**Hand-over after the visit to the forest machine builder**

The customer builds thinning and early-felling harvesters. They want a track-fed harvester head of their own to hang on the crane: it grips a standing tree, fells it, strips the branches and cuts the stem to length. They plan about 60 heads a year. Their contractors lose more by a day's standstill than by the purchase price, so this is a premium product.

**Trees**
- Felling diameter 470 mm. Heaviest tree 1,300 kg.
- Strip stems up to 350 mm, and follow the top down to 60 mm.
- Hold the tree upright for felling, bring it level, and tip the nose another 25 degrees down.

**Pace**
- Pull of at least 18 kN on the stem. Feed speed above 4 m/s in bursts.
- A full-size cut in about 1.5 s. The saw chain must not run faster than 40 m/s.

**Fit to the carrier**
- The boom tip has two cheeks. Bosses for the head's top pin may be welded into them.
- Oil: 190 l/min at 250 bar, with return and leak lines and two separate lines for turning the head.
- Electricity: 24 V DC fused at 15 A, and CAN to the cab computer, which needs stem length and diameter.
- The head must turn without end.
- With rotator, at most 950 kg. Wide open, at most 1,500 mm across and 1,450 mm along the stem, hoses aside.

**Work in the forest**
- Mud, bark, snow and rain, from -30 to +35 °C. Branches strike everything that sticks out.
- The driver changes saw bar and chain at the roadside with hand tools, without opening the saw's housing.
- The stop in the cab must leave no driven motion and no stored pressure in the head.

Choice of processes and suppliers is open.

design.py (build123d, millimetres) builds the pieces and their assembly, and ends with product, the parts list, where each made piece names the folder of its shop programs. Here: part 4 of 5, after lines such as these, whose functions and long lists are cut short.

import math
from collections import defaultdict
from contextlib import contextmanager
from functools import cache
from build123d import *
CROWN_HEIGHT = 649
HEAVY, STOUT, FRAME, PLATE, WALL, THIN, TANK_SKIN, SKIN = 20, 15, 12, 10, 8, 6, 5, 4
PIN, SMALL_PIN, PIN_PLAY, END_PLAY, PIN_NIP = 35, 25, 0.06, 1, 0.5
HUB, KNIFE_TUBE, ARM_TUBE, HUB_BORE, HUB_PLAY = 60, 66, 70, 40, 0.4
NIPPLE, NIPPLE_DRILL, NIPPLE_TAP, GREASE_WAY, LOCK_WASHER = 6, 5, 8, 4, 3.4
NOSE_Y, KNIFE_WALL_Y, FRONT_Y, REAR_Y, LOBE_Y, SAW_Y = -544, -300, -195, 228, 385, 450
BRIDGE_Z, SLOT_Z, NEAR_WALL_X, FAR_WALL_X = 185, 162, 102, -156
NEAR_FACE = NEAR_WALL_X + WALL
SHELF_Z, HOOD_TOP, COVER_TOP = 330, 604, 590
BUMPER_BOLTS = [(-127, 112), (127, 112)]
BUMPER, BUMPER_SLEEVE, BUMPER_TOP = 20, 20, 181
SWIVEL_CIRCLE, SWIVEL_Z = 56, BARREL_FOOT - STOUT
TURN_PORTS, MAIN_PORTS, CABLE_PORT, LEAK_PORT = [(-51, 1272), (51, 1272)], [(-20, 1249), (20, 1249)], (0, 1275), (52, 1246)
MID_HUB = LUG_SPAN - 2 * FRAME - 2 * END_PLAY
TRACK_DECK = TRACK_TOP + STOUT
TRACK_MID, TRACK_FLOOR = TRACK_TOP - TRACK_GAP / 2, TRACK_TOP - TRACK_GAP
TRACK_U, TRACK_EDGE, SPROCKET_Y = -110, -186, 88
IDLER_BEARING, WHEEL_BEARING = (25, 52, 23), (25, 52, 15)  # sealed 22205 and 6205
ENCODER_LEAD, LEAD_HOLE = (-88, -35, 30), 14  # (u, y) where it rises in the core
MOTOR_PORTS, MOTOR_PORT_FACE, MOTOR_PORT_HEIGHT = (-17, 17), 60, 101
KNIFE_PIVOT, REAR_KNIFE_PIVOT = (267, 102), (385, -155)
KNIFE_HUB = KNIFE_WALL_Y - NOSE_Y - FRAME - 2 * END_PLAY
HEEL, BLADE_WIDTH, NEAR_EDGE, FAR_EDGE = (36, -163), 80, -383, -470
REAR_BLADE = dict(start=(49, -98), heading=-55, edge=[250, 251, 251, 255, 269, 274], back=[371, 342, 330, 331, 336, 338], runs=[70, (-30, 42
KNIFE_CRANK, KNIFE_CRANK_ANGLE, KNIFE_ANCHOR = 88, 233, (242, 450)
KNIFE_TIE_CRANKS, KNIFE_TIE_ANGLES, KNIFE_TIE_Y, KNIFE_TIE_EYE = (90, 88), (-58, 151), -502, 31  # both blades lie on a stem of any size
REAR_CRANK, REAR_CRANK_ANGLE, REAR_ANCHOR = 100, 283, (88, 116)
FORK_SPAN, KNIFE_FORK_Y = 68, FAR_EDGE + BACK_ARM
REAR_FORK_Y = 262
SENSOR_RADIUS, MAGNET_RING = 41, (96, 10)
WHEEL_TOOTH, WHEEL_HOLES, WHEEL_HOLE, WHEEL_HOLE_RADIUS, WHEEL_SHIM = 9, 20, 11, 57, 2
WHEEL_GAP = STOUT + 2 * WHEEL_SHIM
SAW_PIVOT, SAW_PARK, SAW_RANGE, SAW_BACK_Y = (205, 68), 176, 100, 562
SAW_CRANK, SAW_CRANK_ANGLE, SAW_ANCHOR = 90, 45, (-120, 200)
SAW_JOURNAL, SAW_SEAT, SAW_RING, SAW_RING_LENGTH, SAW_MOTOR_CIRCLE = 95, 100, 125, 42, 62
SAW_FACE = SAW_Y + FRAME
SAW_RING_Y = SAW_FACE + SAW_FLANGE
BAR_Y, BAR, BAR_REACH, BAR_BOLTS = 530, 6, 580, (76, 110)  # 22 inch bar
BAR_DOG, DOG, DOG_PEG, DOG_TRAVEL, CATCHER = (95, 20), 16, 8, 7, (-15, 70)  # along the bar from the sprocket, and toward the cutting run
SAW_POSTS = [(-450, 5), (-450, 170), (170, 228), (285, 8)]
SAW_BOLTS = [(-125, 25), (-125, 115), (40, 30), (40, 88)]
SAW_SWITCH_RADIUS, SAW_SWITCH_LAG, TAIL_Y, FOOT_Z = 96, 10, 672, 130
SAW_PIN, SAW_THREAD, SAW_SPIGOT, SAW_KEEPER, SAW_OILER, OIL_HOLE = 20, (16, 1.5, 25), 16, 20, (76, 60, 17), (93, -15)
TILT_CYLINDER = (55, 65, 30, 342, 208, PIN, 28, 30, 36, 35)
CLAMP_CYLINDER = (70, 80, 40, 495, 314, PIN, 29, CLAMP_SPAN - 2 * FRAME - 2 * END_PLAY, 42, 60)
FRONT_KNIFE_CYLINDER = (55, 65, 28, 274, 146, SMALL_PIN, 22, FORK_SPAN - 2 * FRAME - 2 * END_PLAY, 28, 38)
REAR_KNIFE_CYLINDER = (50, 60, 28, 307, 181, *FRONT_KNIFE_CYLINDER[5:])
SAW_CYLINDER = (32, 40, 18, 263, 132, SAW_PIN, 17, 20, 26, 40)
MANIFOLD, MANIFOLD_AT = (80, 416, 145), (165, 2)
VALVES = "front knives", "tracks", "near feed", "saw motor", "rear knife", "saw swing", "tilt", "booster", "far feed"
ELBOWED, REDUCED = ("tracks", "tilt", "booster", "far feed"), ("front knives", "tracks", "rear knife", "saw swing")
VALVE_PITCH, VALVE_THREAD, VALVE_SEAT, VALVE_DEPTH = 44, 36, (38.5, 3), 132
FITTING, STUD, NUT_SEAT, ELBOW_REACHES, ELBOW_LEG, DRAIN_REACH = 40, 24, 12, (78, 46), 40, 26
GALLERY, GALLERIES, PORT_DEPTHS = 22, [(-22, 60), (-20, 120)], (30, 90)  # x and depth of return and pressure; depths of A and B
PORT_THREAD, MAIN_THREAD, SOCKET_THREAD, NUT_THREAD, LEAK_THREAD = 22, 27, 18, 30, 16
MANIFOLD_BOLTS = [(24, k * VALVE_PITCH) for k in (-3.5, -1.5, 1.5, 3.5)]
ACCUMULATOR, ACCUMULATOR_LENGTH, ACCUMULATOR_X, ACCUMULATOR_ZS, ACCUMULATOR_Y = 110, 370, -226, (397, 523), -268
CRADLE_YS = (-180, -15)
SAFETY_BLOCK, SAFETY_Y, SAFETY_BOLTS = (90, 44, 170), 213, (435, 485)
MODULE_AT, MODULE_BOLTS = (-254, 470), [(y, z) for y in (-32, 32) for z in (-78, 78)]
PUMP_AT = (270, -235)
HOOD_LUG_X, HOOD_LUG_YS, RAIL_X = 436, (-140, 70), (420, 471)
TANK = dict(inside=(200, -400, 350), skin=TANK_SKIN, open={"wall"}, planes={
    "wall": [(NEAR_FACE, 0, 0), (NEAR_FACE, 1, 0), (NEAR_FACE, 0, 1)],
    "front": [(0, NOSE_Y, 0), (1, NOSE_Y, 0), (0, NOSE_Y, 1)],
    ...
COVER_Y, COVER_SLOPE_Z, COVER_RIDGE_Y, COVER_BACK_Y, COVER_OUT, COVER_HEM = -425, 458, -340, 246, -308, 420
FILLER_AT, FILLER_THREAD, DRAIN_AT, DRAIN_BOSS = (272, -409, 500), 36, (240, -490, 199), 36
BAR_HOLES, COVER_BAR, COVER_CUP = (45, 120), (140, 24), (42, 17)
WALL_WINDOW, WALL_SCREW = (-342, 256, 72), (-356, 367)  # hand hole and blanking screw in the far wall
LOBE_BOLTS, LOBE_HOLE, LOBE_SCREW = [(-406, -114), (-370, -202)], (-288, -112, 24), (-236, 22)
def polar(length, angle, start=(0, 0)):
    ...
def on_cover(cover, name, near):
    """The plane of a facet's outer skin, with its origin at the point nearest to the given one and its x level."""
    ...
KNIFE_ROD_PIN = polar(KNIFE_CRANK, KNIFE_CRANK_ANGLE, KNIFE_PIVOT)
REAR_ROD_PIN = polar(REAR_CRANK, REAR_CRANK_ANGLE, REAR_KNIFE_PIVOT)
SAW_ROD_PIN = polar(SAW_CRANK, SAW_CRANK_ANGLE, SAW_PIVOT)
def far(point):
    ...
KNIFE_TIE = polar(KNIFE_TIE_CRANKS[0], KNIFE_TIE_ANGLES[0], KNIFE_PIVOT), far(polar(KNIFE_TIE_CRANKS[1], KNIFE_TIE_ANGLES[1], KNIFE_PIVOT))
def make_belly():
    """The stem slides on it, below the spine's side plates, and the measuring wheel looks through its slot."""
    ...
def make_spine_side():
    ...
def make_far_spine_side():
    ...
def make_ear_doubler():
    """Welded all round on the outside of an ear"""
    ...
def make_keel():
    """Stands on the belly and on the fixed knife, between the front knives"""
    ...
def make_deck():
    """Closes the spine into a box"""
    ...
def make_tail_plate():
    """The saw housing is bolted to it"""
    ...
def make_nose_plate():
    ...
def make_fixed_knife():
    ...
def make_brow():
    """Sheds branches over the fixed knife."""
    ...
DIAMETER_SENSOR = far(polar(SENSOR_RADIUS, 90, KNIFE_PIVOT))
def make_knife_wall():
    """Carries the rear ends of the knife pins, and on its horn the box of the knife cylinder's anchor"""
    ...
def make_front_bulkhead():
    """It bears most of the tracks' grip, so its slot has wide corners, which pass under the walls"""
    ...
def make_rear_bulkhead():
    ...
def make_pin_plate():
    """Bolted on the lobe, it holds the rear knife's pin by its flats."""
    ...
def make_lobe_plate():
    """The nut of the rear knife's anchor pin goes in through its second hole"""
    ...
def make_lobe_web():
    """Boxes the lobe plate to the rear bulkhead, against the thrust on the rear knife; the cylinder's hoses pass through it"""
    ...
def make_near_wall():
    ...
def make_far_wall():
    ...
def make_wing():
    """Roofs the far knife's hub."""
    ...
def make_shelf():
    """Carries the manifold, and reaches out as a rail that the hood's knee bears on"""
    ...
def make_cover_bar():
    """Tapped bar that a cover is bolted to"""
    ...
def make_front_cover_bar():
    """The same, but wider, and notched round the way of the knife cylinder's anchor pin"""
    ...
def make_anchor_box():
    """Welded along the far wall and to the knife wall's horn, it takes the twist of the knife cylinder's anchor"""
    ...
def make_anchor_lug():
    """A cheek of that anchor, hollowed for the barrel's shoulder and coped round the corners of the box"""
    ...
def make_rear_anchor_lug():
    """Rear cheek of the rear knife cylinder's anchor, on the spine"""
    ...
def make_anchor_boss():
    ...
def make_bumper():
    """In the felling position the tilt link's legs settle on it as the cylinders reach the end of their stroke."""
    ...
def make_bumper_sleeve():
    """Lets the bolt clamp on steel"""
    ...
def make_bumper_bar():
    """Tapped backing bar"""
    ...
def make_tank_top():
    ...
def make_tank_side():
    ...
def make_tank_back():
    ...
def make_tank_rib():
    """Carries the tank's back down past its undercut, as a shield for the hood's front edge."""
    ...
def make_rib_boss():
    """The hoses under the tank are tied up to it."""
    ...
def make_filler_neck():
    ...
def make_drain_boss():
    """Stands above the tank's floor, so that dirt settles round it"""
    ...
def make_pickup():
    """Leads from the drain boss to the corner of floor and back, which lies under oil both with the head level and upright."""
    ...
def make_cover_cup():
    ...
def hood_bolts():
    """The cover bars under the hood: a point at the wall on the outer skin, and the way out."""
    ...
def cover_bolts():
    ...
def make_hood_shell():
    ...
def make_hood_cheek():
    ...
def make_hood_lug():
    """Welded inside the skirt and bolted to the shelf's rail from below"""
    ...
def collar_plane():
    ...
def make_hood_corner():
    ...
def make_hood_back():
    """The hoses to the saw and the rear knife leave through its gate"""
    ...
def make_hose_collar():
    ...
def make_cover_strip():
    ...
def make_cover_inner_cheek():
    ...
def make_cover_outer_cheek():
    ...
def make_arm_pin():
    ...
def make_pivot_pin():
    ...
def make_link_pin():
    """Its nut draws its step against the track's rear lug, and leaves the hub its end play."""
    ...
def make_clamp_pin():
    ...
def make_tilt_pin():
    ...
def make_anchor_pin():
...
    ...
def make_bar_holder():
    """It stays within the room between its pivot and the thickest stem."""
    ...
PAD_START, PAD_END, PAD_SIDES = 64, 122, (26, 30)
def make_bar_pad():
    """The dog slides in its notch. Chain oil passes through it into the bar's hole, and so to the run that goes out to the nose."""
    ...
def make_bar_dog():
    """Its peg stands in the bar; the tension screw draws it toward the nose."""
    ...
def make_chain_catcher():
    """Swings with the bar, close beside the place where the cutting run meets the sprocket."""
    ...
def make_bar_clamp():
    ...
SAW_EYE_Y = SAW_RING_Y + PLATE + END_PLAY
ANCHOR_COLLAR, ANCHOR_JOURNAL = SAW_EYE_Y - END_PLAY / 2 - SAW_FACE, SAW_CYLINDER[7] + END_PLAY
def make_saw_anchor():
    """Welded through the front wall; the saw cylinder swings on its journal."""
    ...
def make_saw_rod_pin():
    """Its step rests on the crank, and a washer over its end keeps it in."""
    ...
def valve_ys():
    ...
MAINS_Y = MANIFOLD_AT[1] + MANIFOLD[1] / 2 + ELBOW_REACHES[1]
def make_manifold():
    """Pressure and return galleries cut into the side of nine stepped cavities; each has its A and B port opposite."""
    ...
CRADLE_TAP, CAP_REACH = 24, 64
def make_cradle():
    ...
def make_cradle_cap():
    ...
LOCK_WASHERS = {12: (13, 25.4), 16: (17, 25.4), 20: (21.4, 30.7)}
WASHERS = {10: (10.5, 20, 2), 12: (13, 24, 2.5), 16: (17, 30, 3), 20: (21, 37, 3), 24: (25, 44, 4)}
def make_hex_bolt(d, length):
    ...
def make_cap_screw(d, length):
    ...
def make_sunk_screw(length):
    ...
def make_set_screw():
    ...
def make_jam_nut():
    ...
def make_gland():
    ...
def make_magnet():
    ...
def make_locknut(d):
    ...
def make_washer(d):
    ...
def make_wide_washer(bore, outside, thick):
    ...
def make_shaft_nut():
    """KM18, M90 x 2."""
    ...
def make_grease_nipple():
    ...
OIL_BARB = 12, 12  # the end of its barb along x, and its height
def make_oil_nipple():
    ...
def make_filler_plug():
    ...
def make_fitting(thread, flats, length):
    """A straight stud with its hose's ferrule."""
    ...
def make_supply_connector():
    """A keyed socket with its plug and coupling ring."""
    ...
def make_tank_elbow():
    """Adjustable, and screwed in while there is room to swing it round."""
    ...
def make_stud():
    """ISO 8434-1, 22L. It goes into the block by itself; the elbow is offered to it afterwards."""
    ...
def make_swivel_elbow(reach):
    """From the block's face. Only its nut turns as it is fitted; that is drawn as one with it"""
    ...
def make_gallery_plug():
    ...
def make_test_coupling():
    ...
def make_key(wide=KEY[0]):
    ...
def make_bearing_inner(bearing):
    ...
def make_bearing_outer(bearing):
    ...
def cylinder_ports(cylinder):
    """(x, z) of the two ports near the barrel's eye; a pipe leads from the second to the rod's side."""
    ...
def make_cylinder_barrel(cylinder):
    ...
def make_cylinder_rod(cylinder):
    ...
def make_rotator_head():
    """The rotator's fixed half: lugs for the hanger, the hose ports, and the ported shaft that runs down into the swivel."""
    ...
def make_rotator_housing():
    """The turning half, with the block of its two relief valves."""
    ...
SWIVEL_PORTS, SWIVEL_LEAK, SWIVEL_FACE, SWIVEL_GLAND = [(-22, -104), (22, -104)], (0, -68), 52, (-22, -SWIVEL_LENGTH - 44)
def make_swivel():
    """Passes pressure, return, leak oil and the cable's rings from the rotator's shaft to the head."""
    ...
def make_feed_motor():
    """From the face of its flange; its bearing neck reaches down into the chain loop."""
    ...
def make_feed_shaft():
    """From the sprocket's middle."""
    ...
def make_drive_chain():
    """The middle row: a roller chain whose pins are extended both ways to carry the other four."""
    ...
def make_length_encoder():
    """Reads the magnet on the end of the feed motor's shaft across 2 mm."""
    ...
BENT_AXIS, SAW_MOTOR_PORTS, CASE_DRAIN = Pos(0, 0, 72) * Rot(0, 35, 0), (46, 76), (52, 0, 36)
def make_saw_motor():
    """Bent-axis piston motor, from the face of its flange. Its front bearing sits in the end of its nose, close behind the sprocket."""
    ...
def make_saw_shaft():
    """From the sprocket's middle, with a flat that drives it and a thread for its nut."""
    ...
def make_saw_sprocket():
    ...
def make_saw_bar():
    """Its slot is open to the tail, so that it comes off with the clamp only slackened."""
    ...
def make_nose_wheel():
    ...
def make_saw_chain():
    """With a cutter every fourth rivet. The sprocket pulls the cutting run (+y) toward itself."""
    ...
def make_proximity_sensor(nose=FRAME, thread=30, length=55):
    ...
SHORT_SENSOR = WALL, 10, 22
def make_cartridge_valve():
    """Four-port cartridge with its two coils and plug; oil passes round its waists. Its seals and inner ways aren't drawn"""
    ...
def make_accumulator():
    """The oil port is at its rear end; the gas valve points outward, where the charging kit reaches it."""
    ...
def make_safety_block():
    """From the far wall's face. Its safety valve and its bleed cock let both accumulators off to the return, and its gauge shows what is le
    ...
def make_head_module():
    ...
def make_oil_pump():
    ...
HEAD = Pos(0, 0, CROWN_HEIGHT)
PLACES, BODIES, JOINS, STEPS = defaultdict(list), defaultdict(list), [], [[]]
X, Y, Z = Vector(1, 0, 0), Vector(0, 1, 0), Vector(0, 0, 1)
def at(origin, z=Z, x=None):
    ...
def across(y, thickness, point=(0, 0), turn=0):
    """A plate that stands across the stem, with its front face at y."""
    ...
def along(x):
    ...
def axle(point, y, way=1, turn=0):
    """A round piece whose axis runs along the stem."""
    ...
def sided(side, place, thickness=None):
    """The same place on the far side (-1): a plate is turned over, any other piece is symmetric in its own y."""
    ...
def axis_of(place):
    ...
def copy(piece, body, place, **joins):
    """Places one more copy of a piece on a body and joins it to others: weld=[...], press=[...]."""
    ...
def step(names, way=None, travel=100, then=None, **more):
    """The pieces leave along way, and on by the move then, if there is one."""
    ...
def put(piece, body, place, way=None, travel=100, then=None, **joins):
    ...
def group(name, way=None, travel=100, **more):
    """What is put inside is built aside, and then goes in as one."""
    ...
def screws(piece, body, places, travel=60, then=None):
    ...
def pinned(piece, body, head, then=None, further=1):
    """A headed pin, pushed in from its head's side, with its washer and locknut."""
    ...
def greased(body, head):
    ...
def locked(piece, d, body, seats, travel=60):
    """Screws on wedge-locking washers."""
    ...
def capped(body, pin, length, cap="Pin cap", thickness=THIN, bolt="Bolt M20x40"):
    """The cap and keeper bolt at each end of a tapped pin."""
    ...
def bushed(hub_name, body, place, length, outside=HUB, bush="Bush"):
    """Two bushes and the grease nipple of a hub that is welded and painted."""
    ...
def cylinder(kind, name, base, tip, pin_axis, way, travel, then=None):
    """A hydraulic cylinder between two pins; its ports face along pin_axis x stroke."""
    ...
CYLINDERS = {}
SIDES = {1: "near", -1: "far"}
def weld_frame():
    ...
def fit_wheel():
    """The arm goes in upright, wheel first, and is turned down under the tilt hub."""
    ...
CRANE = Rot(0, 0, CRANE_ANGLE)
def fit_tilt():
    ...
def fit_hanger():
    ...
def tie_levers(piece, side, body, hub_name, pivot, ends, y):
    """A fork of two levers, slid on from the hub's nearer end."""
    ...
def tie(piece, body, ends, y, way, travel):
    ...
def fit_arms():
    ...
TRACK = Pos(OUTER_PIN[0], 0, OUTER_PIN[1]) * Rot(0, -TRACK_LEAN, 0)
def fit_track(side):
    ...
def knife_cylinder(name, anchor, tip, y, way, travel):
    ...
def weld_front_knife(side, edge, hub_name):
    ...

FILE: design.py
def fit_front_knives():
    slide = Vector(KNIFE_TIE[1][0] - KNIFE_TIE[0][0], 0, KNIFE_TIE[1][1] - KNIFE_TIE[0][1]).normalized()
    knife_cylinder("front knife", KNIFE_ANCHOR, KNIFE_ROD_PIN, KNIFE_FORK_Y, -X, 200)
    pinned("Rod pin", "frame", axle(far(KNIFE_ANCHOR), KNIFE_FORK_Y, -1))
    for side, edge in ((-1, FAR_EDGE), (1, NEAR_EDGE)):
        body, place = SIDES[side] + " knife", sided(side, axle(KNIFE_PIVOT, NOSE_Y + FRAME + END_PLAY, turn=55))
        with group(body, X if side > 0 else slide, 200 if side > 0 else 700):
            hub_name = put("Knife hub", body, place)
            weld_front_knife(side, edge, hub_name)
            tie_levers("Knife tie lever" if side > 0 else "Far tie lever", side, body, hub_name, KNIFE_PIVOT, KNIFE_TIE, KNIFE_TIE_Y)
            bushed(hub_name, body, place, KNIFE_HUB, KNIFE_TUBE)
            if side < 0:
                tie("Knife tie rod", "knife tie", KNIFE_TIE, KNIFE_TIE_Y, -slide, 100)
                pinned("Tie pin", body, axle(KNIFE_TIE[1], KNIFE_TIE_Y, -1))
                greased(body, axle(KNIFE_TIE[1], KNIFE_TIE_Y, -1))
                put("Magnet ring", body, axle(far(KNIFE_PIVOT), KNIFE_WALL_Y - 3, -1), Y, 30, glue=[hub_name])
        pin = sided(side, axle(KNIFE_PIVOT, NOSE_Y))
        put("Knife pin", "frame", pin, -Y, KNIFE_PIN + 5)
        capped("frame", pin, KNIFE_PIN + PIN_NIP)
    pinned("Tie pin", "near knife", axle(KNIFE_TIE[0], KNIFE_TIE_Y, -1), -X * 100 - Z * 200)
    greased("near knife", axle(KNIFE_TIE[0], KNIFE_TIE_Y, -1))
    pinned("Rod pin", "far knife", axle(far(KNIFE_ROD_PIN), KNIFE_FORK_Y, -1))
    screws("Diameter sensor", "frame", [axle(DIAMETER_SENSOR, KNIFE_WALL_Y + FRAME)], 34, -Z * 300)


def fit_rear_knife():
    body, pivot, slide = "rear knife", far(REAR_KNIFE_PIVOT), far(polar(1, REAR_BLADE["heading"]))
    place = sided(-1, axle(REAR_KNIFE_PIVOT, REAR_Y + FRAME + END_PLAY, turn=50))
    with group(body, Vector(REAR_ANCHOR[0] - REAR_ROD_PIN[0], 0, REAR_ROD_PIN[1] - REAR_ANCHOR[1]).normalized(), 450):
        hub_name = put("Rear knife hub", body, place)
        arm = put("Rear knife arm", body, sided(-1, across(REAR_FORK_Y, FRAME, REAR_KNIFE_PIVOT), FRAME), Y, 130, weld=[hub_name])
        blade = put("Rear blade", body, across(0, 0, pivot), Vector(slide[0], 0, slide[1]), 80, weld=[arm])
        put("Rear knife rib", body, sided(-1, across(REAR_FORK_Y + FORK_SPAN - FRAME, FRAME, REAR_KNIFE_PIVOT), FRAME), Y, 130, weld=[hub_name, blade])
        bushed(hub_name, body, place, MID_HUB)
        knife_cylinder(body, REAR_ANCHOR, REAR_ROD_PIN, REAR_FORK_Y, X, 150)
        pinned("Rod pin", body, axle(far(REAR_ROD_PIN), REAR_FORK_Y, -1))
    pinned("Pivot pin", "frame", axle(pivot, REAR_Y, -1))
    put("Pin plate", "frame", across(REAR_Y - TANK_SKIN, TANK_SKIN), -Y, 20)
    screws("Bolt M10x16", "frame", [*[axle(p, REAR_Y - TANK_SKIN, -1) for p in LOBE_BOLTS], axle(LOBE_SCREW, REAR_Y, -1)], 20)
    pinned("Anchor pin", "frame", axle(far(REAR_ANCHOR), REAR_Y, -1), Z * 150, 40)


def on_holder(point, y, way=1, turn=0):
    """A round piece on the bar holder, at a point along and across the bar."""
    return axle(polar(point[1], SAW_PARK + 90, polar(point[0], SAW_PARK, SAW_PIVOT)), y, way, SAW_PARK + turn)


SAW_OIL_INLET, SAW_MOTOR = on_holder(OIL_HOLE, BAR_Y - HEAVY - PLATE, -1, -90), axle(SAW_PIVOT, SAW_Y - NECK_FLANGE, -1, 90)


def fit_saw():
    body = "saw"
    swung = lambda y, thickness: across(y, thickness, SAW_PIVOT, SAW_PARK)
    wheel = axle(SAW_PIVOT, BAR_Y + BAR / 2)
    with group("saw housing", Y, 220):
        wall = put("Saw front wall", "frame", across(SAW_Y, FRAME))
        put("Saw neck", "frame", axle(SAW_PIVOT, SAW_Y), -Y, 90, weld=[wall])
        put("Saw anchor", "frame", axle(SAW_ANCHOR, SAW_FACE), Y, 40, weld=[wall])
        for point in SAW_POSTS:
            put("Saw post", "frame", axle(point, SAW_FACE), Y, 30, weld=[wall])
        put("Saw rim", "frame", across(SAW_FACE, SAW_ROOM), Y, 120, weld=[wall])
        step([copy("Saw motor", "frame", SAW_MOTOR), copy("Saw shaft", "saw chain", wheel)], -Y, 150)
        screws("Cap screw M10x25", "frame", [SAW_MOTOR * Pos(*p, 14) for p in saw_motor_bolts()], 35)
        screws("Home switch", "frame", [axle(SAW_SWITCH, SAW_Y, -1)], 20)
    locked("Bolt M16x35", 16, "frame", [axle(p, SAW_FACE) for p in SAW_BOLTS], 120)
    with group("bar holder", Y, 120):
        sleeve = on_holder((0, 0), SAW_RING_Y, turn=120)
        ring = put("Saw ring", body, sleeve)
        put("Saw crank", body, swung(SAW_RING_Y, PLATE), -Y, 30, weld=[ring])
        holder = put("Bar holder", body, swung(BAR_Y - HEAVY - PLATE, PLATE), Y, 30, weld=[ring])
        put("Bar pad", body, swung(BAR_Y - HEAVY, HEAVY), Y, 30, weld=[holder])
        put("Chain catcher", body, on_holder(CATCHER, BAR_Y - HEAVY), Y, 30, weld=[holder])
        bushed(ring, body, sleeve, SAW_RING_LENGTH, SAW_RING, "Saw bush")
        eye = SAW_EYE_Y + SAW_CYLINDER[7] / 2
        cylinder("Saw", "saw swing", (SAW_ANCHOR[0], eye, SAW_ANCHOR[1]), (SAW_ROD_PIN[0], eye, SAW_ROD_PIN[1]), -Y, Z, 120)
        screws("Saw rod pin", body, [axle(SAW_ROD_PIN, SAW_RING_Y + PLATE)])
        seat = on_holder(SAW_KEEPER_AT, BAR_Y - HEAVY)
        screws("Cover washer", body, [seat], 15)
        screws("Bolt M10x12", body, [seat * Pos(0, 0, 2.5)], 20)
        screws("Oil nipple", body, [SAW_OIL_INLET], 20)
        screws("Bar dog", body, [on_holder(BAR_DOG, BAR_Y - HEAVY)], 30)
        screws("Cap screw M8x40", body, [swung(BAR_Y - HEAVY, HEAVY) * at((PAD_END, BAR_DOG[1], HEAVY / 2), X)], 45)
    screws("Shaft nut", "frame", [axle(SAW_PIVOT, SAW_Y + NECK_LENGTH)])
    shoulder = axle(SAW_ANCHOR, SAW_FACE + ANCHOR_COLLAR + ANCHOR_JOURNAL)
    screws("Washer M16", "frame", [shoulder])
    screws("Locknut M16", "frame", [shoulder * Pos(0, 0, WASHERS[16][2])])
    screws("Saw sprocket", "saw chain", [wheel])
    screws("Washer M16", "saw chain", [wheel * Pos(0, 0, 6)])
    screws("Locknut M16", "saw chain", [wheel * Pos(0, 0, 6 + WASHERS[16][2])])
    bar = swung(BAR_Y, BAR / 2)
    step([copy("Saw bar", body, bar), copy("Nose wheel", "saw nose", bar * Pos(BAR_REACH, 0, 0))], Y, 60)
    step([copy("Saw chain", body, bar)], Y, 60)
    put("Bar clamp", body, swung(BAR_Y + BAR, PLATE), Y, 40)
    locked("Bolt M12x35", 12, body, [on_holder((x, 0), BAR_Y + BAR + PLATE) for x in BAR_BOLTS])
    with group("saw lid", Y, 60):
        lid = put("Saw back wall", "frame", across(SAW_BACK_Y, FRAME))
        put("Felling foot", "frame", Pos(0, SAW_BACK_Y + FRAME, FOOT_Z), Y, 30, weld=[lid])
    screws("Bolt M12x25", "frame", [axle(p, SAW_BACK_Y + FRAME) for p in SAW_POSTS])


BLOCK = Pos(*MANIFOLD_AT, SHELF_Z + PLATE + MANIFOLD[2])


def valve_port(valve, row):
    return BLOCK * at((MANIFOLD[0] / 2, valve_ys()[VALVES.index(valve)], -PORT_DEPTHS[row]), X, -Z)


def tank_drain():
    floor = on_cover(TANK, "floor", DRAIN_AT)
    return at(floor.origin + floor.z_dir * 0.5, floor.z_dir, X) * Rot(0, 0, -55)


def gallery_port(k, end):
    """A mouth of the return (0) or pressure (1) gallery."""
    x, depth = GALLERIES[k]
    return BLOCK * at((x, end * MANIFOLD[1] / 2, -depth), Y * end, -X)


def fit_hydraulics():
    body = "frame"
    put("Head module", body, along(NEAR_FACE) * Pos(*MODULE_AT), X, 100)
    screws("Cap screw M6x12", body, [along(NEAR_FACE) * Pos(*MODULE_AT) * Pos(*p, 6) for p in MODULE_BOLTS], 20)
    with group("valve block", X, 350):
        put("Manifold", body, BLOCK)
        for valve, y in zip(VALVES, valve_ys()):
            piece = "Reducing valve" if valve in REDUCED else {"booster": "Booster valve", "tilt": "Tilt valve"}.get(valve, "Direction valve")
            screws(piece, body, [BLOCK * Pos(0, y, 0)], VALVE_DEPTH)
            screws("Stud coupling" if valve in ELBOWED else "Main fitting", body, [valve_port(valve, row) for row in (0, 1)], 15)
        for k, (stud, plug) in enumerate((("Stud coupling", "Gallery plug"), ("Inlet check valve", "Test coupling"))):
            screws(stud, body, [gallery_port(k, 1)], 15)
            screws(plug, body, [gallery_port(k, -1)], 15)
        for piece, row in (("Short elbow", 1), ("Long elbow", 0)):
            screws(piece, body, [valve_port(valve, row) for valve in ELBOWED], 15)
        screws("Short elbow", body, [gallery_port(k, 1) for k in (0, 1)], 15)
    screws("Cap screw M10x160", body, [BLOCK * Pos(*p) for p in MANIFOLD_BOLTS], 165)
    put("Oil pump", body, Pos(*PUMP_AT, SHELF_Z + PLATE), X, 100)
    screws("Cap screw M8x16", body, [Pos(PUMP_AT[0], PUMP_AT[1] + y, SHELF_Z + PLATE + 8) for y in (-32, 32)], 20)
    bottles = [put("Accumulator", body, axle((ACCUMULATOR_X, z), ACCUMULATOR_Y), -X, 150) for z in ACCUMULATOR_ZS]
    for y in CRADLE_YS:
        put("Cradle cap", body, sided(-1, across(y, HEAVY, (-ACCUMULATOR_X, 0)), HEAVY), -X, 80, clamp=bottles)
        screws("Bolt M10x80", body, [at((ACCUMULATOR_X - CAP_REACH, y + HEAVY / 2, sum(ACCUMULATOR_ZS) / 2), -X)], 95)
    put("Safety block", body, at((FAR_WALL_X, SAFETY_Y, sum(ACCUMULATOR_ZS) / 2), -X, Y), -X, 100)
    screws("Cap screw M8x100", body, [at((FAR_WALL_X - SAFETY_BLOCK[0], SAFETY_Y, z), -X) for z in SAFETY_BOLTS], 105)


def fit_tank():
    screws("Tank elbow", "frame", [tank_drain()], 15, X * 250)
    screws("Filler plug", "frame", [on_cover(TANK, "slope", FILLER_AT).location * Pos(0, 0, 6)], 20)


def fit_bumper():
    with group("bumper", Y, 40):
        put("Bumper", "frame", across(NOSE_Y + FRAME, BUMPER))
        screws("Bumper sleeve", "frame", [axle(p, NOSE_Y + FRAME) for p in BUMPER_BOLTS], 30)
    put("Bumper bar", "frame", across(NOSE_Y + FRAME + BUMPER, STOUT), Y, 40)
    locked("Bolt M12x50", 12, "frame", [axle(p, NOSE_Y, -1) for p in BUMPER_BOLTS])


def fit_covers():
    """The hood lifts off alone; its back stays on, with the hoses that pass through it."""
    body = "frame"
    with group("hood back", X + Y * 0.3, 450):
        corner = put("Hood corner", body, collar_plane().location)
        put("Hood back", body, Pos(), Y, 40, weld=[corner])
        put("Hose collar", body, collar_plane().location, collar_plane().z_dir, 30, weld=[corner])
    with group("hood", X + Z * 0.3, 450):
        shell = put("Hood shell", body, Pos())
        put("Hood cheek", body, Pos(), X - Y, 40, weld=[shell])
        for y in HOOD_LUG_YS:
            put("Hood lug", body, Pos(HOOD_LUG_X, y, SHELF_Z + PLATE), -X, 40, weld=[shell])
    screws("Bolt M10x20", body, [at((HOOD_LUG_X, y, SHELF_Z), -Z) for y in HOOD_LUG_YS], 155, X * 300)
    with group("far cover", Z, 320):
        strip = put("Cover strip", body, Pos())
        put("Cover inner cheek", body, along(FAR_WALL_X + WALL), X, 30, weld=[strip])
        put("Cover outer cheek", body, along(COVER_OUT), -X, 30, weld=[strip])
    for side, bars in ((1, hood_bolts()), (-1, cover_bolts())):
        for k, ((x, y, z), out) in enumerate(bars):
            washer, high, bolt = ("Cover cup", COVER_CUP[1], "Bolt M10x35") if (side, k) == (-1, 1) else ("Cover washer", 2.5, "Bolt M10x20")
            seats = [at((x + side * reach, y, z), out) for reach in BAR_HOLES]
            screws(washer, body, seats, 15)
            screws(bolt, body, [seat * Pos(0, 0, high) for seat in seats], 40)
    screws("Bolt M10x16", body, [at((FAR_WALL_X + WALL, *WALL_SCREW), X)], 20)


def put_together():
    BODIES["crane"] = []
    weld_frame()
    fit_tank()
    fit_bumper()
    fit_wheel()
    fit_tilt()
    fit_hanger()
    fit_rear_knife()
    fit_arms()
    for side in SIDES:
        fit_track(side)
    fit_front_knives()
    fit_saw()
    fit_hydraulics()
    fit_covers()


# ---------------------------------------------------------------- hoses and leads

YELLOW, BLACK_HOSE = "#f2c410 plastic", "black rubber"
MAIN_HOSE, MOTOR_HOSE, MID_HOSE, LEAK_HOSE, HOSE, SLEEVE, LEAD, SUPPLY_LEAD = 30, 24, 20, 16, 14, 72, 6, 12
HOSE_SLEEVE = 32  # round a single motor hose


def bends_of(spots, most):
    """For each inner corner of a run: the way in, the way out, the tangent of half its turn, and the widest radius that fits."""
    ways = [(b - a).normalized() for a, b in zip(spots, spots[1:])]
    halves = [0, *(math.tan(math.radians(a.get_angle(b)) / 2) for a, b in zip(ways, ways[1:])), 0]
    room = [(b - a).length / (p + q + 1e-9) for a, b, p, q in zip(spots, spots[1:], halves, halves[1:])]
    return [(a, b, half, 0.98 * min(r, s, most)) for a, b, half, r, s in zip(ways, ways[1:], halves[1:], room, room[1:])]


def run(d, finish, *corners):
    """A hose or lead laid round corners (x, y, z), which are on the frame until a body's name says otherwise."""
    body, bodies, spots = "frame", [], []
    for corner in corners:
        if isinstance(corner, str):
            body = corner
        else:
            bodies.append(body)
            spots.append(Vector(*corner) + HEAD.position)
    through = [(bodies[0], spots[0], spots[1] - spots[0])]
    for body, spot, (a, b, half, radius) in zip(bodies[1:], spots[1:], bends_of(spots, 10 * d)):
        crown = spot + (b - a).normalized() * radius * (math.hypot(1, half) - 1)
        through += [(body, spot - a * radius * half, a), (body, crown, a + b), (body, spot + b * radius * half, b)]
    through.append((bodies[-1], spots[-1], spots[-1] - spots[-2]))
    return {"d": d, "finish": finish, "through": [[body, list(spot), list(way.normalized())] for body, spot, way in through]}


def spot(place, *point):
    return tuple((place * Pos(*point)).position)


def outlet(valve, row, lead):
    """The end of a valve's A (0) or B (1) fitting, and a corner so far beyond it."""
    place = valve_port(valve, row)
    return [spot(place, ELBOW_LEG + s, 0, ELBOW_REACHES[row]) if valve in ELBOWED else spot(place, 0, 0, FITTING + s) for s in (0, lead)]


def inlet(name, sizes, row, lead, sideways=None):
    """A corner so far before a cylinder's port, and the port; a banjo takes its hose sideways."""
    _, base, tip, out = CYLINDERS[name]
    x, z = cylinder_ports(sizes)[row]
    port = base + (tip - base).normalized() * z + out * x
    if sideways is not None:
        port, out = port - out * 2 + sideways * 10, sideways
    return name + " barrel", tuple(port + out * lead), tuple(port)


def on_track(side, u, y, w):
    return tuple(sided(side, TRACK * Pos(u, y, w)).position)


def motor_inlet(side, y, lead, short=0):
    w = TRACK_DECK + MOTOR_PORT_HEIGHT
    return SIDES[side] + " track", *[on_track(side, TRACK_U + MOTOR_PORT_FACE + s, SPROCKET_Y + y, w) for s in (lead, short)]


def feed_loop(y=0, out=0):
    """From inside the hood, through its collar and round to the near track."""
    return [(x + out * i, mid + y, z + out * k) for x, mid, z, i, k in ((398, 200, 426, 0, 1), (582, 268, 392, 0.4, 0.9), (744, 200, 226, 1, 0.3), (720, 110, 70, 0.6, -0.8))]


def to_crane(y=0, z=0):
    """From below the rotator up to the boom."""
    return [spot(CRANE, x, y, height + z) for x, height in ((470, 1105), (600, 1020), (815, 1095), (905, 1245))]


def crane_tail(d, y, z):
    return run(d, YELLOW, "rotator", spot(CRANE, 92 + FITTING, y, z), spot(CRANE, 315, y, z), "crane", *to_crane(0.35 * y, 0.7 * (z - 1262)))


def tilt_loop(x, z):
    """The slack behind the link, which the felling position takes up; it ends at the height z."""
    return "frame", (x, 76, 668), (x, 76, 420), (x, 516, 690), (x, 516, z)


def hoses():
    tails = [crane_tail(MAIN_HOSE, *port) for port in MAIN_PORTS] + [crane_tail(MOTOR_HOSE, *port) for port in TURN_PORTS] + [crane_tail(LEAK_HOSE, *LEAK_PORT)]
    mains = []
    for k, (x, z) in enumerate(SWIVEL_PORTS):
        end = spot(gallery_port(k, 1), ELBOW_LEG, 0, ELBOW_REACHES[1])
        mains.append(run(MAIN_HOSE, YELLOW, "link", (x, SWIVEL_FACE + FITTING, SWIVEL_Z + z), (x, 214, SWIVEL_Z + z), (x, 214, 703), *tilt_loop(x, end[2]), (x * 0.5 - 12, *end[1:]), end))
    x, z = SWIVEL_LEAK[0], SWIVEL_Z + SWIVEL_LEAK[1]
    drain = spot(SAW_MOTOR, *CASE_DRAIN)
    mains.append(run(LEAK_HOSE, YELLOW, "link", (x, SWIVEL_FACE + FITTING, z), (x, 125, z), (48, 214, z - 10), (48, 214, 703), *tilt_loop(48, 300), (*drain[:2], 300), drain))
    pairs = []
    for row in (0, 1):
        pick = lambda a, b: (a, b)[row]
        z, saw_port, bottle = BLOCK.position.Z - PORT_DEPTHS[row], spot(SAW_MOTOR * BENT_AXIS, 0, -48, SAW_MOTOR_PORTS[row]), ACCUMULATOR_ZS[row]
        pairs += [
            run(MID_HOSE, YELLOW, *outlet("front knives", row, pick(140, 110)), pick((392, -268, 400), (362, -270, 330)), (pick(392, 365), -272, pick(165, 150)), (pick(345, 320), pick(-445, -405), 168),
                (120, pick(-412, -340), 168), (-180, pick(-412, -321), 160), (-205, pick(-412, -321), 230), (-268, pick(-410, -321), 300), *inlet("front knife", FRONT_KNIFE_CYLINDER, row, 40, Vector(-0.15, pick(-0.75, 0.75), -0.65).normalized())),
            run(HOSE, BLACK_HOSE, *outlet("tracks", row, pick(118, 45)), pick((178, -100, 314), (170, -55, 315)), pick((178, -100, 218), (170, -50, 216)), *inlet("clamp", CLAMP_CYLINDER, row, 35, Vector(-1, pick(-0.7, 0.62), pick(0.3, 0.1)).normalized())),
            run(MOTOR_HOSE, BLACK_HOSE, *outlet("near feed", row, pick(135, 150)), (pick(350, 395), 60, z + pick(70, 45)), *feed_loop(0, pick(12, -12)), *motor_inlet(1, MOTOR_PORTS[row], 70)),
            run(MOTOR_HOSE, BLACK_HOSE, *outlet("saw motor", row, 115), (360, saw_port[1], z - pick(30, 5)), (360, *saw_port[1:]), saw_port),
            run(HOSE, BLACK_HOSE, *outlet("rear knife", row, 92), (337, pick(325, 305), z - pick(30, 5)), (337, pick(325, 305), 172), (-40, pick(325, 305), 170), *inlet("rear knife", REAR_KNIFE_CYLINDER, row, pick(150, 170))),
            run(HOSE, BLACK_HOSE, *outlet("saw swing", row, 74), (319, pick(325, 305), z - pick(30, 5)), (319, pick(325, 305), pick(222, 200)), (220, pick(345, 365), pick(222, 200)), *inlet("saw swing", SAW_CYLINDER, row, pick(130, 110), -Y)),
            run(HOSE, BLACK_HOSE, *outlet("tilt", row, pick(90, 50)), (190, 178, pick(316, 300)), (pick(45, 29), 178, pick(316, 300)), *inlet("near tilt", TILT_CYLINDER, row, 130)),
            run(HOSE, "zinc steel", *inlet("near tilt", TILT_CYLINDER, row, 0, -X)[::2], *inlet("far tilt", TILT_CYLINDER, row, 0, X)[::2]),
            run(MID_HOSE, BLACK_HOSE, *outlet("booster", row, pick(118, 70)), (160, 207, pick(293, 270)), (pick(-184, -210), 207, pick(293, 270)), (pick(-184, -210), 207, (sum(ACCUMULATOR_ZS) - SAFETY_BLOCK[2]) / 2)),
            run(MID_HOSE, "zinc steel", (ACCUMULATOR_X, SAFETY_Y - SAFETY_BLOCK[1] / 2, bottle), (ACCUMULATOR_X, ACCUMULATOR_Y + ACCUMULATOR_LENGTH + 24, bottle)),
            run(MOTOR_HOSE, BLACK_HOSE, *outlet("far feed", row, pick(85, 35)), (pick(195, 178), 205, pick(220, 245)), (-180, 205, pick(220, 245)), (-320, 165 + MOTOR_PORTS[row], 200), (-730, SPROCKET_Y + MOTOR_PORTS[row], 230),
                *motor_inlet(-1, MOTOR_PORTS[row], 190)),
        ]
    pump, (x, z, _) = (*PUMP_AT, SHELF_Z + PLATE + 40), SAW_OILER
    barb = [spot(SAW_OIL_INLET, OIL_BARB[0] + s, 0, OIL_BARB[1]) for s in (28, 0)]
    y = barb[0][1]  # the oil hose loops in this plane, ahead of the bar holder and 35 from the chain
    oil = [run(MID_HOSE, YELLOW, *[spot(tank_drain(), ELBOW_LEG + s, 0, DRAIN_REACH) for s in (0, 60)], (418, -310, 188), (440, -235, 265), (425, *pump[1:]), (pump[0] + 19, *pump[1:])),
           run(8, BLACK_HOSE, (pump[0], pump[1] + 19, 420), (pump[0], -186, 420), (pump[0], -186, 500), (314, 200, 500), (314, 262, 440), (314, 380, 440), (314, 380, 185), (x + 30, 380, 185), (x + 30, 380, z), (x + 2.5, 415, z),
               (x + 2.5, y, z), (-20, y, z), (-20, y, z + 62), "saw", *barb)]
    sleeves = [run(SLEEVE, YELLOW, *feed_loop(), *motor_inlet(1, 0, 70, 20)[::2]), run(SLEEVE, YELLOW, "crane", *to_crane())]
    sleeves += [run(HOSE_SLEEVE, YELLOW, (-361, 157 + y, 203), (-730, SPROCKET_Y + y, 230), *motor_inlet(-1, y, 190, 20)) for y in MOTOR_PORTS]
    return [*tails, *mains, *pairs, *oil, *sleeves]


def leads():
    socket = lambda k, y=0, z=0, lead=30: [(NEAR_FACE + 58 + s, MODULE_AT[0] + y, MODULE_AT[1] + 42 * k + z) for s in (0, lead)]
    coils = []
    for k, y in enumerate(valve_ys()):
        plug = spot(BLOCK, -26, y, 84)
        coils.append(run(LEAD, BLACK_HOSE, *socket(1, 20 - 5 * k, 0, 28), (196, -220 - 5 * k, 580), (plug[0] - 2 * k, -226, 580), (plug[0] - 2 * k, plug[1] - 26, 592), (*plug[:2], 592), plug))
    supply = run(SUPPLY_LEAD, YELLOW, "link", (SWIVEL_GLAND[0], 0, SWIVEL_Z + SWIVEL_GLAND[1]), (SWIVEL_GLAND[0], 0, 755), (0, 190, 790), *tilt_loop(0, 395), (0, MAINS_Y, 395), (240, MAINS_Y, 395),
                 (240, 215, 550), (240, MODULE_AT[0], 550), (240, MODULE_AT[0], MODULE_AT[1]), socket(0)[0])
    tracks = []
    for side, name in SIDES.items():
        (u, y, high), under = ENCODER_LEAD, TRACK_FLOOR + ENCODER_LEAD[2]
        inside = [name + " track", *[on_track(side, *p) for p in ((TRACK_U, SPROCKET_Y - 14, under), (TRACK_U, y - 8, under), (u, y, under + 50), (u, y, 62), (-50, 20, 62), (-20, 60, 62))], "frame"]
        way = [*feed_loop()[::-1], (330, 100, 500)] if side > 0 else [(-680, 80, 80), (-650, 90, 205), (-420, 120, 190), (-200, 184, 215), (215, 184, 215), (215, 184, 300), (230, 68, 300), (230, 68, 500)]
        tracks.append(run(LEAD, BLACK_HOSE, *inside, *way, (260, -200, 500), *socket(0, side * 15, 0, 50)[::-1]))
    x, (y, z) = WHEEL_GAP / 2 + WALL + SHORT_SENSOR[2] - 6, WHEEL_SENSOR
    sensors = [
        run(LEAD, BLACK_HOSE, "wheel arm", (x, y, z + 7.5), (x, y, z + 50), "frame", (x, 188, 150), (x, 188, 232), (222, 188, 232), (222, 188, 310), (222, 24, 310), (222, 24, 510), (250, -200, 490), *socket(0, 0, 8, 50)[::-1]),
        run(LEAD, BLACK_HOSE, (DIAMETER_SENSOR[0], KNIFE_WALL_Y + FRAME + 55, DIAMETER_SENSOR[1]), (DIAMETER_SENSOR[0], -208, DIAMETER_SENSOR[1]), (-170, -215, 164), (320, -245, 164), (320, -270, 465), (230, -270, 465), *socket(-1, -15, 0, 30)[::-1]),
        run(LEAD, BLACK_HOSE, (SAW_SWITCH[0], SAW_Y - 55, SAW_SWITCH[1]), (SAW_SWITCH[0], 360, SAW_SWITCH[1]), (275, 262, 180), (275, 262, 420), (250, 200, 495), (250, -200, 495), *socket(-1, 15, 0, 45)[::-1]),
        run(LEAD, BLACK_HOSE, (*PUMP_AT, SHELF_Z + PLATE + 90), (*PUMP_AT, 490), (225, PUMP_AT[1], 490), *socket(-1, 0, 0, 30)[::-1])]
    return [crane_tail(SUPPLY_LEAD, *CABLE_PORT), supply, *coils, *tracks, *sensors]


if __name__ == "__main__":
    put_together()
    copies = lambda piece, name: [place * piece for place in PLACES[name]]
    assembly = Compound(children=[
        *copies(make_spine_side(), "Spine side"),  # Spine side
        *copies(make_far_spine_side(), "Far spine side"),  # Far spine side
        *copies(make_ear_doubler(), "Ear doubler"),  # Ear doubler
        *copies(make_keel(), "Keel"),  # Keel
        *copies(make_deck(), "Deck"),  # Deck
        *copies(make_tail_plate(), "Tail plate"),  # Tail plate
        *copies(make_nose_plate(), "Nose plate"),  # Nose plate
        *copies(make_brow(), "Brow"),  # Brow
        *copies(make_knife_wall(), "Knife wall"),  # Knife wall
        *copies(make_front_bulkhead(), "Front bulkhead"),  # Front bulkhead
        *copies(make_rear_bulkhead(), "Rear bulkhead"),  # Rear bulkhead
        *copies(make_lobe_plate(), "Lobe plate"),  # Lobe plate
        *copies(make_lobe_web(), "Lobe web"),  # Lobe web
        *copies(make_near_wall(), "Near wall"),  # Near wall
        *copies(make_far_wall(), "Far wall"),  # Far wall
        *copies(make_wing(), "Wing"),  # Wing
        *copies(make_shelf(), "Shelf"),  # Shelf
        *copies(make_cover_bar(), "Cover bar"),  # Cover bar
        *copies(make_front_cover_bar(), "Front cover bar"),  # Front cover bar
        *copies(make_anchor_box(), "Anchor box"),  # Anchor box
        *copies(make_anchor_lug(), "Anchor lug"),  # Anchor lug
        *copies(make_rear_anchor_lug(), "Rear anchor lug"),  # Rear anchor lug
        *copies(make_anchor_boss(), "Anchor boss"),  # Anchor boss
        *copies(make_bumper_bar(), "Bumper bar"),  # Bumper bar
        *copies(make_cradle(), "Cradle"),  # Cradle
        *copies(make_cradle_cap(), "Cradle cap"),  # Cradle cap
        *copies(make_belly(), "Belly"),  # Belly
        *copies(make_fixed_knife(), "Fixed knife"),  # Fixed knife
        *copies(make_bumper(), "Bumper"),  # Bumper
        *copies(make_tank_top(), "Tank top"),  # Tank top
        *copies(make_tank_side(), "Tank side"),  # Tank side
        *copies(make_tank_back(), "Tank back"),  # Tank back
        *copies(make_tank_rib(), "Tank rib"),  # Tank rib
        *copies(make_rib_boss(), "Rib boss"),  # Rib boss
        *copies(make_hood_shell(), "Hood shell"),  # Hood shell
        *copies(make_hood_cheek(), "Hood cheek"),  # Hood cheek
        *copies(make_hood_lug(), "Hood lug"),  # Hood lug
        *copies(make_hood_corner(), "Hood corner"),  # Hood corner
        *copies(make_hood_back(), "Hood back"),  # Hood back
        *copies(make_hose_collar(), "Hose collar"),  # Hose collar
        *copies(make_cover_strip(), "Cover strip"),  # Cover strip
        *copies(make_cover_inner_cheek(), "Cover inner cheek"),  # Cover inner cheek
        *copies(make_cover_outer_cheek(), "Cover outer cheek"),  # Cover outer cheek
        *copies(make_hose_guard(), "Hose guard"),  # Hose guard
        *copies(make_cable_guard(), "Cable guard"),  # Cable guard
        *copies(make_barrel_pad(), "Barrel pad"),  # Barrel pad
        *copies(make_sensor_guard(), "Sensor guard"),  # Sensor guard
        *copies(make_filler_neck(), "Filler neck"),  # Filler neck
        *copies(make_drain_boss(), "Drain boss"),  # Drain boss
        *copies(make_pickup(), "Pickup"),  # Pickup
        *copies(make_cover_cup(), "Cover cup"),  # Cover cup
        *copies(make_bumper_sleeve(), "Bumper sleeve"),  # Bumper sleeve
        *copies(make_sprocket(), "Sprocket"),  # Sprocket
        *copies(make_arm_pin(), "Arm pin"),  # Arm pin
        *copies(make_pivot_pin(), "Pivot pin"),  # Pivot pin
        *copies(make_link_pin(), "Link pin"),  # Link pin
        *copies(make_clamp_pin(), "Clamp pin"),  # Clamp pin
        *copies(make_tilt_pin(), "Tilt pin"),  # Tilt pin
        *copies(make_anchor_pin(), "Anchor pin"),  # Anchor pin
        *copies(make_rod_pin(), "Rod pin"),  # Rod pin
        *copies(make_tie_pin(), "Tie pin"),  # Tie pin
        *copies(make_wheel_axle(), "Wheel axle"),  # Wheel axle
        *copies(make_wheel_arm_pin(), "Wheel arm pin"),  # Wheel arm pin
        *copies(make_knife_pin(), "Knife pin"),  # Knife pin
        *copies(make_tilt_top_pin(), "Tilt top pin"),  # Tilt top pin
        *copies(make_tilt_foot_pin(), "Tilt foot pin"),  # Tilt foot pin
        *copies(make_saw_rod_pin(), "Saw rod pin"),  # Saw rod pin
        *copies(make_idler_axle(), "Idler axle"),  # Idler axle
        *copies(make_crane_pin(), "Crane pin"),  # Crane pin
        *copies(make_pin_flag(), "Pin flag"),  # Pin flag
        *copies(make_hanger_bar(), "Hanger bar"),  # Hanger bar
        *copies(make_hanger_tab(), "Hanger tab"),  # Hanger tab
        *copies(make_hanger_eye(), "Hanger eye"),  # Hanger eye
        *copies(make_hanger_top_eye(), "Hanger top eye"),  # Hanger top eye
        *copies(make_boom_boss(), "Boom boss"),  # Boom boss
        *copies(make_front_boom_boss(), "Front boom boss"),  # Front boom boss
        *copies(make_pin_collar(), "Pin collar"),  # Pin collar
        *copies(make_pin_keeper(), "Pin keeper"),  # Pin keeper
        *copies(make_pin_plate(), "Pin plate"),  # Pin plate
        *copies(make_pin_cap(), "Pin cap"),  # Pin cap
        *copies(make_crane_cap(), "Crane cap"),  # Crane cap
        *copies(make_tension_collar(), "Tension collar"),  # Tension collar
        *copies(make_idler_spacer(), "Idler spacer"),  # Idler spacer
        *copies(make_bar_clamp(), "Bar clamp"),  # Bar clamp

        *copies(make_bar_dog(), "Bar dog"),  # Bar dog
        *copies(make_bush(), "Bush"),  # Bush
        *copies(make_tie_bush(), "Tie bush"),  # Tie bush
        *copies(make_wheel_bush(), "Wheel bush"),  # Wheel bush
        *copies(make_saw_bush(), "Saw bush"),  # Saw bush
        *copies(make_long_hub(), "Long hub"),  # Long hub
        *copies(make_arm_hub(), "Arm hub"),  # Arm hub
        *copies(make_tilt_hub(), "Tilt hub"),  # Tilt hub
        *copies(make_mid_hub(), "Mid hub"),  # Mid hub
        *copies(make_short_hub(), "Short hub"),  # Short hub
        *copies(make_leg(), "Leg"),  # Leg
        *copies(make_far_leg(), "Far leg"),  # Far leg
        *copies(make_leg_boss(), "Leg boss"),  # Leg boss
        *copies(make_rotator_flange(), "Rotator flange"),  # Rotator flange
        *copies(make_barrel(), "Barrel"),  # Barrel
        *copies(make_barrel_floor(), "Barrel floor"),  # Barrel floor
        *copies(make_arm_plate(), "Arm plate"),  # Arm plate
        *copies(make_link_plate(), "Link plate"),  # Link plate
        *copies(make_link_web(), "Link web"),  # Link web
        *copies(make_tie_lever(), "Tie lever"),  # Tie lever
        *copies(make_arm_tie_rod(), "Arm tie rod"),  # Arm tie rod
        *copies(make_knife_tie_rod(), "Knife tie rod"),  # Knife tie rod
        *copies(make_track_top(), "Track top"),  # Track top
        *copies(make_track_floor(), "Track floor"),  # Track floor
        *copies(make_track_nose(), "Track nose"),  # Track nose
        *copies(make_track_tail(), "Track tail"),  # Track tail
        *copies(make_track_core(), "Track core"),  # Track core
        *copies(make_core_foot(), "Core foot"),  # Core foot
        *copies(make_track_lug(), "Track lug"),  # Track lug
        *copies(make_track_rear_lug(), "Track rear lug"),  # Track rear lug
        *copies(make_lug_boss(), "Lug boss"),  # Lug boss
        *copies(make_tension_lug(), "Tension lug"),  # Tension lug
        *copies(make_sensor_lid(), "Sensor lid"),  # Sensor lid
        *copies(make_idler_tube(), "Idler tube"),  # Idler tube
        *copies(make_idler_rim(), "Idler rim"),  # Idler rim
        *copies(make_track_side_plate(), "Track side plate"),  # Track side plate
        *copies(make_guide(), "Guide"),  # Guide
        *copies(make_track_link(), "Track link"),  # Track link
        *copies(make_track_shoe(), "Track shoe"),  # Track shoe
        *copies(make_track_roller(), "Track roller"),  # Track roller
        *copies(make_near_blade(), "Near blade"),  # Near blade
        *copies(make_far_blade(), "Far blade"),  # Far blade
        *copies(make_rear_blade(), "Rear blade"),  # Rear blade
        *copies(make_knife_hub(), "Knife hub"),  # Knife hub
        *copies(make_knife_arm(), "Knife arm"),  # Knife arm
        *copies(make_near_knife_back(), "Near knife back"),  # Near knife back
        *copies(make_far_knife_back(), "Far knife back"),  # Far knife back
        *copies(make_near_knife_slope(), "Near knife slope"),  # Near knife slope
        *copies(make_far_knife_slope(), "Far knife slope"),  # Far knife slope
        *copies(make_knife_web(), "Knife web"),  # Knife web
        *copies(make_near_apron(), "Near apron"),  # Near apron
        *copies(make_apron_strip(), "Apron strip"),  # Apron strip
        *copies(make_far_apron(), "Far apron"),  # Far apron
        *copies(make_knife_crank(), "Knife crank"),  # Knife crank
        *copies(make_knife_tie_lever(), "Knife tie lever"),  # Knife tie lever
        *copies(make_far_tie_lever(), "Far tie lever"),  # Far tie lever
        *copies(make_rear_knife_arm(), "Rear knife arm"),  # Rear knife arm
        *copies(make_rear_knife_rib(), "Rear knife rib"),  # Rear knife rib
        *copies(make_mid_hub(), "Rear knife hub"),  # Rear knife hub
        *copies(make_measuring_wheel(), "Measuring wheel"),  # Measuring wheel
        *copies(make_wheel_hub(), "Wheel hub"),  # Wheel hub
        *copies(make_wheel_arm(), "Wheel arm"),  # Wheel arm
        *copies(make_spring_seat(), "Spring seat"),  # Spring seat
        *copies(make_spring_bridge(), "Spring bridge"),  # Spring bridge
        *copies(make_wheel_spring(), "Wheel spring"),  # Wheel spring
        *copies(make_saw_front_wall(), "Saw front wall"),  # Saw front wall
        *copies(make_saw_back_wall(), "Saw back wall"),  # Saw back wall
        *copies(make_saw_rim(), "Saw rim"),  # Saw rim
        *copies(make_saw_post(), "Saw post"),  # Saw post
        *copies(make_felling_foot(), "Felling foot"),  # Felling foot
        *copies(make_saw_neck(), "Saw neck"),  # Saw neck
        *copies(make_saw_anchor(), "Saw anchor"),  # Saw anchor
        *copies(make_saw_ring(), "Saw ring"),  # Saw ring
        *copies(make_saw_crank(), "Saw crank"),  # Saw crank
        *copies(make_bar_holder(), "Bar holder"),  # Bar holder
        *copies(make_bar_pad(), "Bar pad"),  # Bar pad
        *copies(make_chain_catcher(), "Chain catcher"),  # Chain catcher
        *copies(make_manifold(), "Manifold"),  # Manifold
        *copies(make_hex_bolt(10, 12), "Bolt M10x12"),  # Bolt M10x12
        *copies(make_hex_bolt(10, 16), "Bolt M10x16"),  # Bolt M10x16
        *copies(make_hex_bolt(10, 20), "Bolt M10x20"),  # Bolt M10x20
        *copies(make_hex_bolt(10, 30), "Bolt M10x30"),  # Bolt M10x30
        *copies(make_hex_bolt(10, 35), "Bolt M10x35"),  # Bolt M10x35
        *copies(make_hex_bolt(10, 45), "Bolt M10x45"),  # Bolt M10x45
        *copies(make_hex_bolt(10, 80), "Bolt M10x80"),  # Bolt M10x80
        *copies(make_hex_bolt(12, 25), "Bolt M12x25"),  # Bolt M12x25
        *copies(make_hex_bolt(12, 35), "Bolt M12x35"),  # Bolt M12x35
        *copies(make_hex_bolt(12, 50), "Bolt M12x50"),  # Bolt M12x50
        *copies(make_hex_bolt(16, 35), "Bolt M16x35"),  # Bolt M16x35
        *copies(make_hex_bolt(20, 30), "Bolt M20x30"),  # Bolt M20x30
        *copies(make_hex_bolt(20, 40), "Bolt M20x40"),  # Bolt M20x40
        *copies(make_cap_screw(6, 12), "Cap screw M6x12"),  # Cap screw M6x12
        *copies(make_cap_screw(6, 16), "Cap screw M6x16"),  # Cap screw M6x16
        *copies(make_cap_screw(8, 16), "Cap screw M8x16"),  # Cap screw M8x16
        *copies(make_cap_screw(8, 35), "Cap screw M8x35"),  # Cap screw M8x35
        *copies(make_cap_screw(8, 40), "Cap screw M8x40"),  # Cap screw M8x40
        *copies(make_cap_screw(8, 100), "Cap screw M8x100"),  # Cap screw M8x100
        *copies(make_cap_screw(10, 25), "Cap screw M10x25"),  # Cap screw M10x25
        *copies(make_cap_screw(10, 35), "Cap screw M10x35"),  # Cap screw M10x35
        *copies(make_cap_screw(10, 160), "Cap screw M10x160"),  # Cap screw M10x160
        *copies(make_cap_screw(12, 35), "Cap screw M12x35"),  # Cap screw M12x35
        *copies(make_sunk_screw(25), "Sunk screw M12x25"),  # Sunk screw M12x25
        *copies(make_set_screw(), "Set screw M10x12"),  # Set screw M10x12
        *copies(make_locknut(16), "Locknut M16"),  # Locknut M16
        *copies(make_washer(16), "Washer M16"),  # Washer M16
        *copies(make_locknut(20), "Locknut M20"),  # Locknut M20
        *copies(make_washer(20), "Washer M20"),  # Washer M20
        *copies(make_locknut(24), "Locknut M24"),  # Locknut M24
        *copies(make_washer(24), "Washer M24"),  # Washer M24
        *copies(make_wide_washer(10.5, 30, 2.5), "Cover washer"),  # Cover washer
        *copies(make_wide_washer(*LOCK_WASHERS[12], LOCK_WASHER), "Lock washer M12"),  # Lock washer M12
        *copies(make_wide_washer(*LOCK_WASHERS[16], LOCK_WASHER), "Lock washer M16"),  # Lock washer M16
        *copies(make_wide_washer(*LOCK_WASHERS[20], LOCK_WASHER), "Lock washer M20"),  # Lock washer M20
        *copies(make_jam_nut(), "Jam nut M10"),  # Jam nut M10
        *copies(make_gland(), "Cable gland"),  # Cable gland
        *copies(make_magnet(), "Shaft magnet"),  # Shaft magnet
        *copies(make_oil_nipple(), "Oil nipple"),  # Oil nipple
        *copies(make_shaft_nut(), "Shaft nut"),  # Shaft nut
        *copies(make_grease_nipple(), "Grease nipple"),  # Grease nipple
        *copies(make_filler_plug(), "Filler plug"),  # Filler plug
        *copies(make_fitting(PORT_THREAD, 27, FITTING), "Hose fitting"),  # Hose fitting
        *copies(make_fitting(LEAK_THREAD, 22, FITTING), "Leak fitting"),  # Leak fitting
        *copies(make_supply_connector(), "Supply connector"),  # Supply connector
        *copies(make_fitting(MAIN_THREAD, 32, FITTING), "Main fitting"),  # Main fitting
        *copies(make_stud(), "Stud coupling"),  # Stud coupling
        *copies(make_stud(), "Inlet check valve"),  # Inlet check valve
        *copies(make_swivel_elbow(ELBOW_REACHES[0]), "Long elbow"),  # Long elbow
        *copies(make_swivel_elbow(ELBOW_REACHES[1]), "Short elbow"),  # Short elbow
        *copies(make_tank_elbow(), "Tank elbow"),  # Tank elbow
        *copies(make_gallery_plug(), "Gallery plug"),  # Gallery plug
        *copies(make_test_coupling(), "Test coupling"),  # Test coupling
        *copies(make_wide_washer(25, 35, WHEEL_SHIM), "Shim"),  # Shim
        *copies(make_wide_washer(KNIFE_TUBE + 0.3, *MAGNET_RING), "Magnet ring"),  # Magnet ring
        *copies(make_bearing_inner(WHEEL_BEARING), "Wheel bearing inner"),  # Wheel bearing inner
        *copies(make_bearing_outer(WHEEL_BEARING), "Wheel bearing outer"),  # Wheel bearing outer
        *copies(make_key(), "Key"),  # Key
        *copies(make_bearing_inner(IDLER_BEARING), "Idler bearing inner"),  # Idler bearing inner
        *copies(make_bearing_outer(IDLER_BEARING), "Idler bearing outer"),  # Idler bearing outer
        *copies(make_cylinder_barrel(TILT_CYLINDER), "Tilt barrel"),  # Tilt barrel
        *copies(make_cylinder_rod(TILT_CYLINDER), "Tilt rod"),  # Tilt rod
        *copies(make_cylinder_barrel(CLAMP_CYLINDER), "Clamp barrel"),  # Clamp barrel
        *copies(make_cylinder_rod(CLAMP_CYLINDER), "Clamp rod"),  # Clamp rod
        *copies(make_cylinder_barrel(FRONT_KNIFE_CYLINDER), "Front knife barrel"),  # Front knife barrel
        *copies(make_cylinder_rod(FRONT_KNIFE_CYLINDER), "Front knife rod"),  # Front knife rod
        *copies(make_cylinder_barrel(REAR_KNIFE_CYLINDER), "Rear knife barrel"),  # Rear knife barrel
        *copies(make_cylinder_rod(REAR_KNIFE_CYLINDER), "Rear knife rod"),  # Rear knife rod
        *copies(make_cylinder_barrel(SAW_CYLINDER), "Saw barrel"),  # Saw barrel
        *copies(make_cylinder_rod(SAW_CYLINDER), "Saw rod"),  # Saw rod
        *copies(make_rotator_head(), "Rotator head"),  # Rotator head
        *copies(make_rotator_housing(), "Rotator housing"),  # Rotator housing
        *copies(make_swivel(), "Swivel"),  # Swivel
        *copies(make_feed_motor(), "Feed motor"),  # Feed motor
        *copies(make_feed_shaft(), "Feed shaft"),  # Feed shaft
        *copies(make_drive_chain(), "Drive chain"),  # Drive chain
        *copies(make_length_encoder(), "Length encoder"),  # Length encoder
        *copies(make_saw_motor(), "Saw motor"),  # Saw motor
        *copies(make_saw_shaft(), "Saw shaft"),  # Saw shaft
        *copies(make_saw_sprocket(), "Saw sprocket"),  # Saw sprocket
        *copies(make_saw_bar(), "Saw bar"),  # Saw bar
        *copies(make_nose_wheel(), "Nose wheel"),  # Nose wheel
        *copies(make_saw_chain(), "Saw chain"),  # Saw chain
        *copies(make_proximity_sensor(), "Home switch"),  # Home switch
        *copies(make_proximity_sensor(), "Diameter sensor"),  # Diameter sensor
        *copies(make_proximity_sensor(*SHORT_SENSOR), "Wheel sensor"),  # Wheel sensor
        *copies(make_cartridge_valve(), "Direction valve"),  # Direction valve
        *copies(make_cartridge_valve(), "Reducing valve"),  # Reducing valve
        *copies(make_cartridge_valve(), "Tilt valve"),  # Tilt valve
        *copies(make_cartridge_valve(), "Booster valve"),  # Booster valve
        *copies(make_accumulator(), "Accumulator"),  # Accumulator
        *copies(make_safety_block(), "Safety block"),  # Safety block
        *copies(make_head_module(), "Head module"),  # Head module
        *copies(make_oil_pump(), "Oil pump"),  # Oil pump
    ])

    S235, S355, WEAR, ALLOY, BRONZE = "mild steel S235", "structural steel S355", "wear steel 450 HB", "alloy steel 42CrMo4", "phosphor bronze"
    BLUE, RED, BLACK, GREY, ZINC, STEEL = "#0a8fc4 paint", "#dc1c1c paint", "#17181b paint", "#4a4a4e paint", "zinc steel", "steel"
    ROTATOR_UNIT = "hydraulic rotator motor, endless, 1800 N m at 250 bar, 55 kN"
    FEED_UNIT = "hydraulic orbital wheel motor 200 cm3 with high-pressure shaft seal, 250 bar, 780 rpm"
    SAW_UNIT = "hydraulic bent-axis saw motor 19 cm3 with bearing nose and case drain, 250 bar, 10000 rpm"
    WHEEL_UNIT = "sealed ball bearing 6205-2RS, 25 x 52 x 15"
    IDLER_UNIT = "sealed spherical roller bearing 22205, 25 x 52 x 23"
    BAR_UNIT = "harvester guide bar 22 inch with sprocket nose"
    made = lambda folder, material, finish: {"folder": folder, "material": material, "finish": finish}
    unit = lambda name, finish, grams, *threads, **more: {"bought": name, "finish": finish, "grams": grams, **({"threads": threads} if threads else {}), **more}
    ram = lambda sizes: f"hydraulic cylinder {sizes[0]}/{sizes[2]} x {sizes[4]}, 250 bar, made to order"
    male = lambda d, pitch, a, b: {"male": True, "d": d, "pitch": pitch, "from": [0, 0, a], "to": [0, 0, b]}
    female = lambda d, pitch, a, b: {"male": False, "d": d, "pitch": pitch, "from": a, "to": b}
    STUD_THREADS = male(MAIN_THREAD, 2, 0, -12), male(NUT_THREAD, 2, 10, STUD)
    SWIVEL_NUT = female(NUT_THREAD, 2, (0, 0, STUD - NUT_SEAT), (0, 0, STUD))
    world = lambda x, y, z: [x, y, z + CROWN_HEIGHT]
    pivot = lambda point, y, side=1: world(side * point[0], y, point[1])
    hinge = lambda name, on, moves, point, axis, *span, **more: {"name": name, "type": "hinge", "on": on, "moves": moves, "at": point, "axis": list(axis), **({"range": span} if span else {}), **more}
    loop = lambda a, b, point, axis=Y: {"between": [a, b], "at": point, "axis": list(axis)}
    track_point = lambda side, y: world(*sided(side, TRACK * Pos(TRACK_U, y, TRACK_MID)).position)
    track_up = lambda side: axis_of(sided(side, TRACK))
    crane_axes = Plane(CRANE)

    # Each cylinder swings on the body that holds its barrel, and its rod closes a loop on the body that it moves.
    RAMS = {"near tilt": ("frame", "link", X, TILT_CYLINDER), "far tilt": ("frame", "link", X, TILT_CYLINDER), "clamp": ("near arm", "far arm", Y, CLAMP_CYLINDER),
            "front knife": ("frame", "far knife", Y, FRONT_KNIFE_CYLINDER), "rear knife": ("frame", "rear knife", Y, REAR_KNIFE_CYLINDER), "saw swing": ("frame", "saw", Y, SAW_CYLINDER)}
    ram_joints, ram_loops = [], []
    for name, (holder, moved, pin_axis, sizes) in RAMS.items():
        _, base, tip, _ = CYLINDERS[name]
        shut = sizes[3] - (tip - base).length
        ram_joints += [hinge(name + " eye", holder, name + " barrel", world(*base), pin_axis),
                       {"name": name + " stroke", "type": "slide", "on": name + " barrel", "moves": name + " rod", "at": world(*tip), "axis": list((tip - base).normalized()), "range": [shut, shut + sizes[4]]}]
        ram_loops.append(loop(moved, name + " rod", world(*tip), pin_axis))

    # Tracks, front knives, rear knife and wheel arm when they lie against a stem of that diameter
    GRIP = {None: (0, 0, 0, 0), 400: (25.8, 49.6, 77.3, 11), 300: (36.2, 67.8, 92.3, 11.6), 50: (70, 109.5, 128.7, 12.8)}
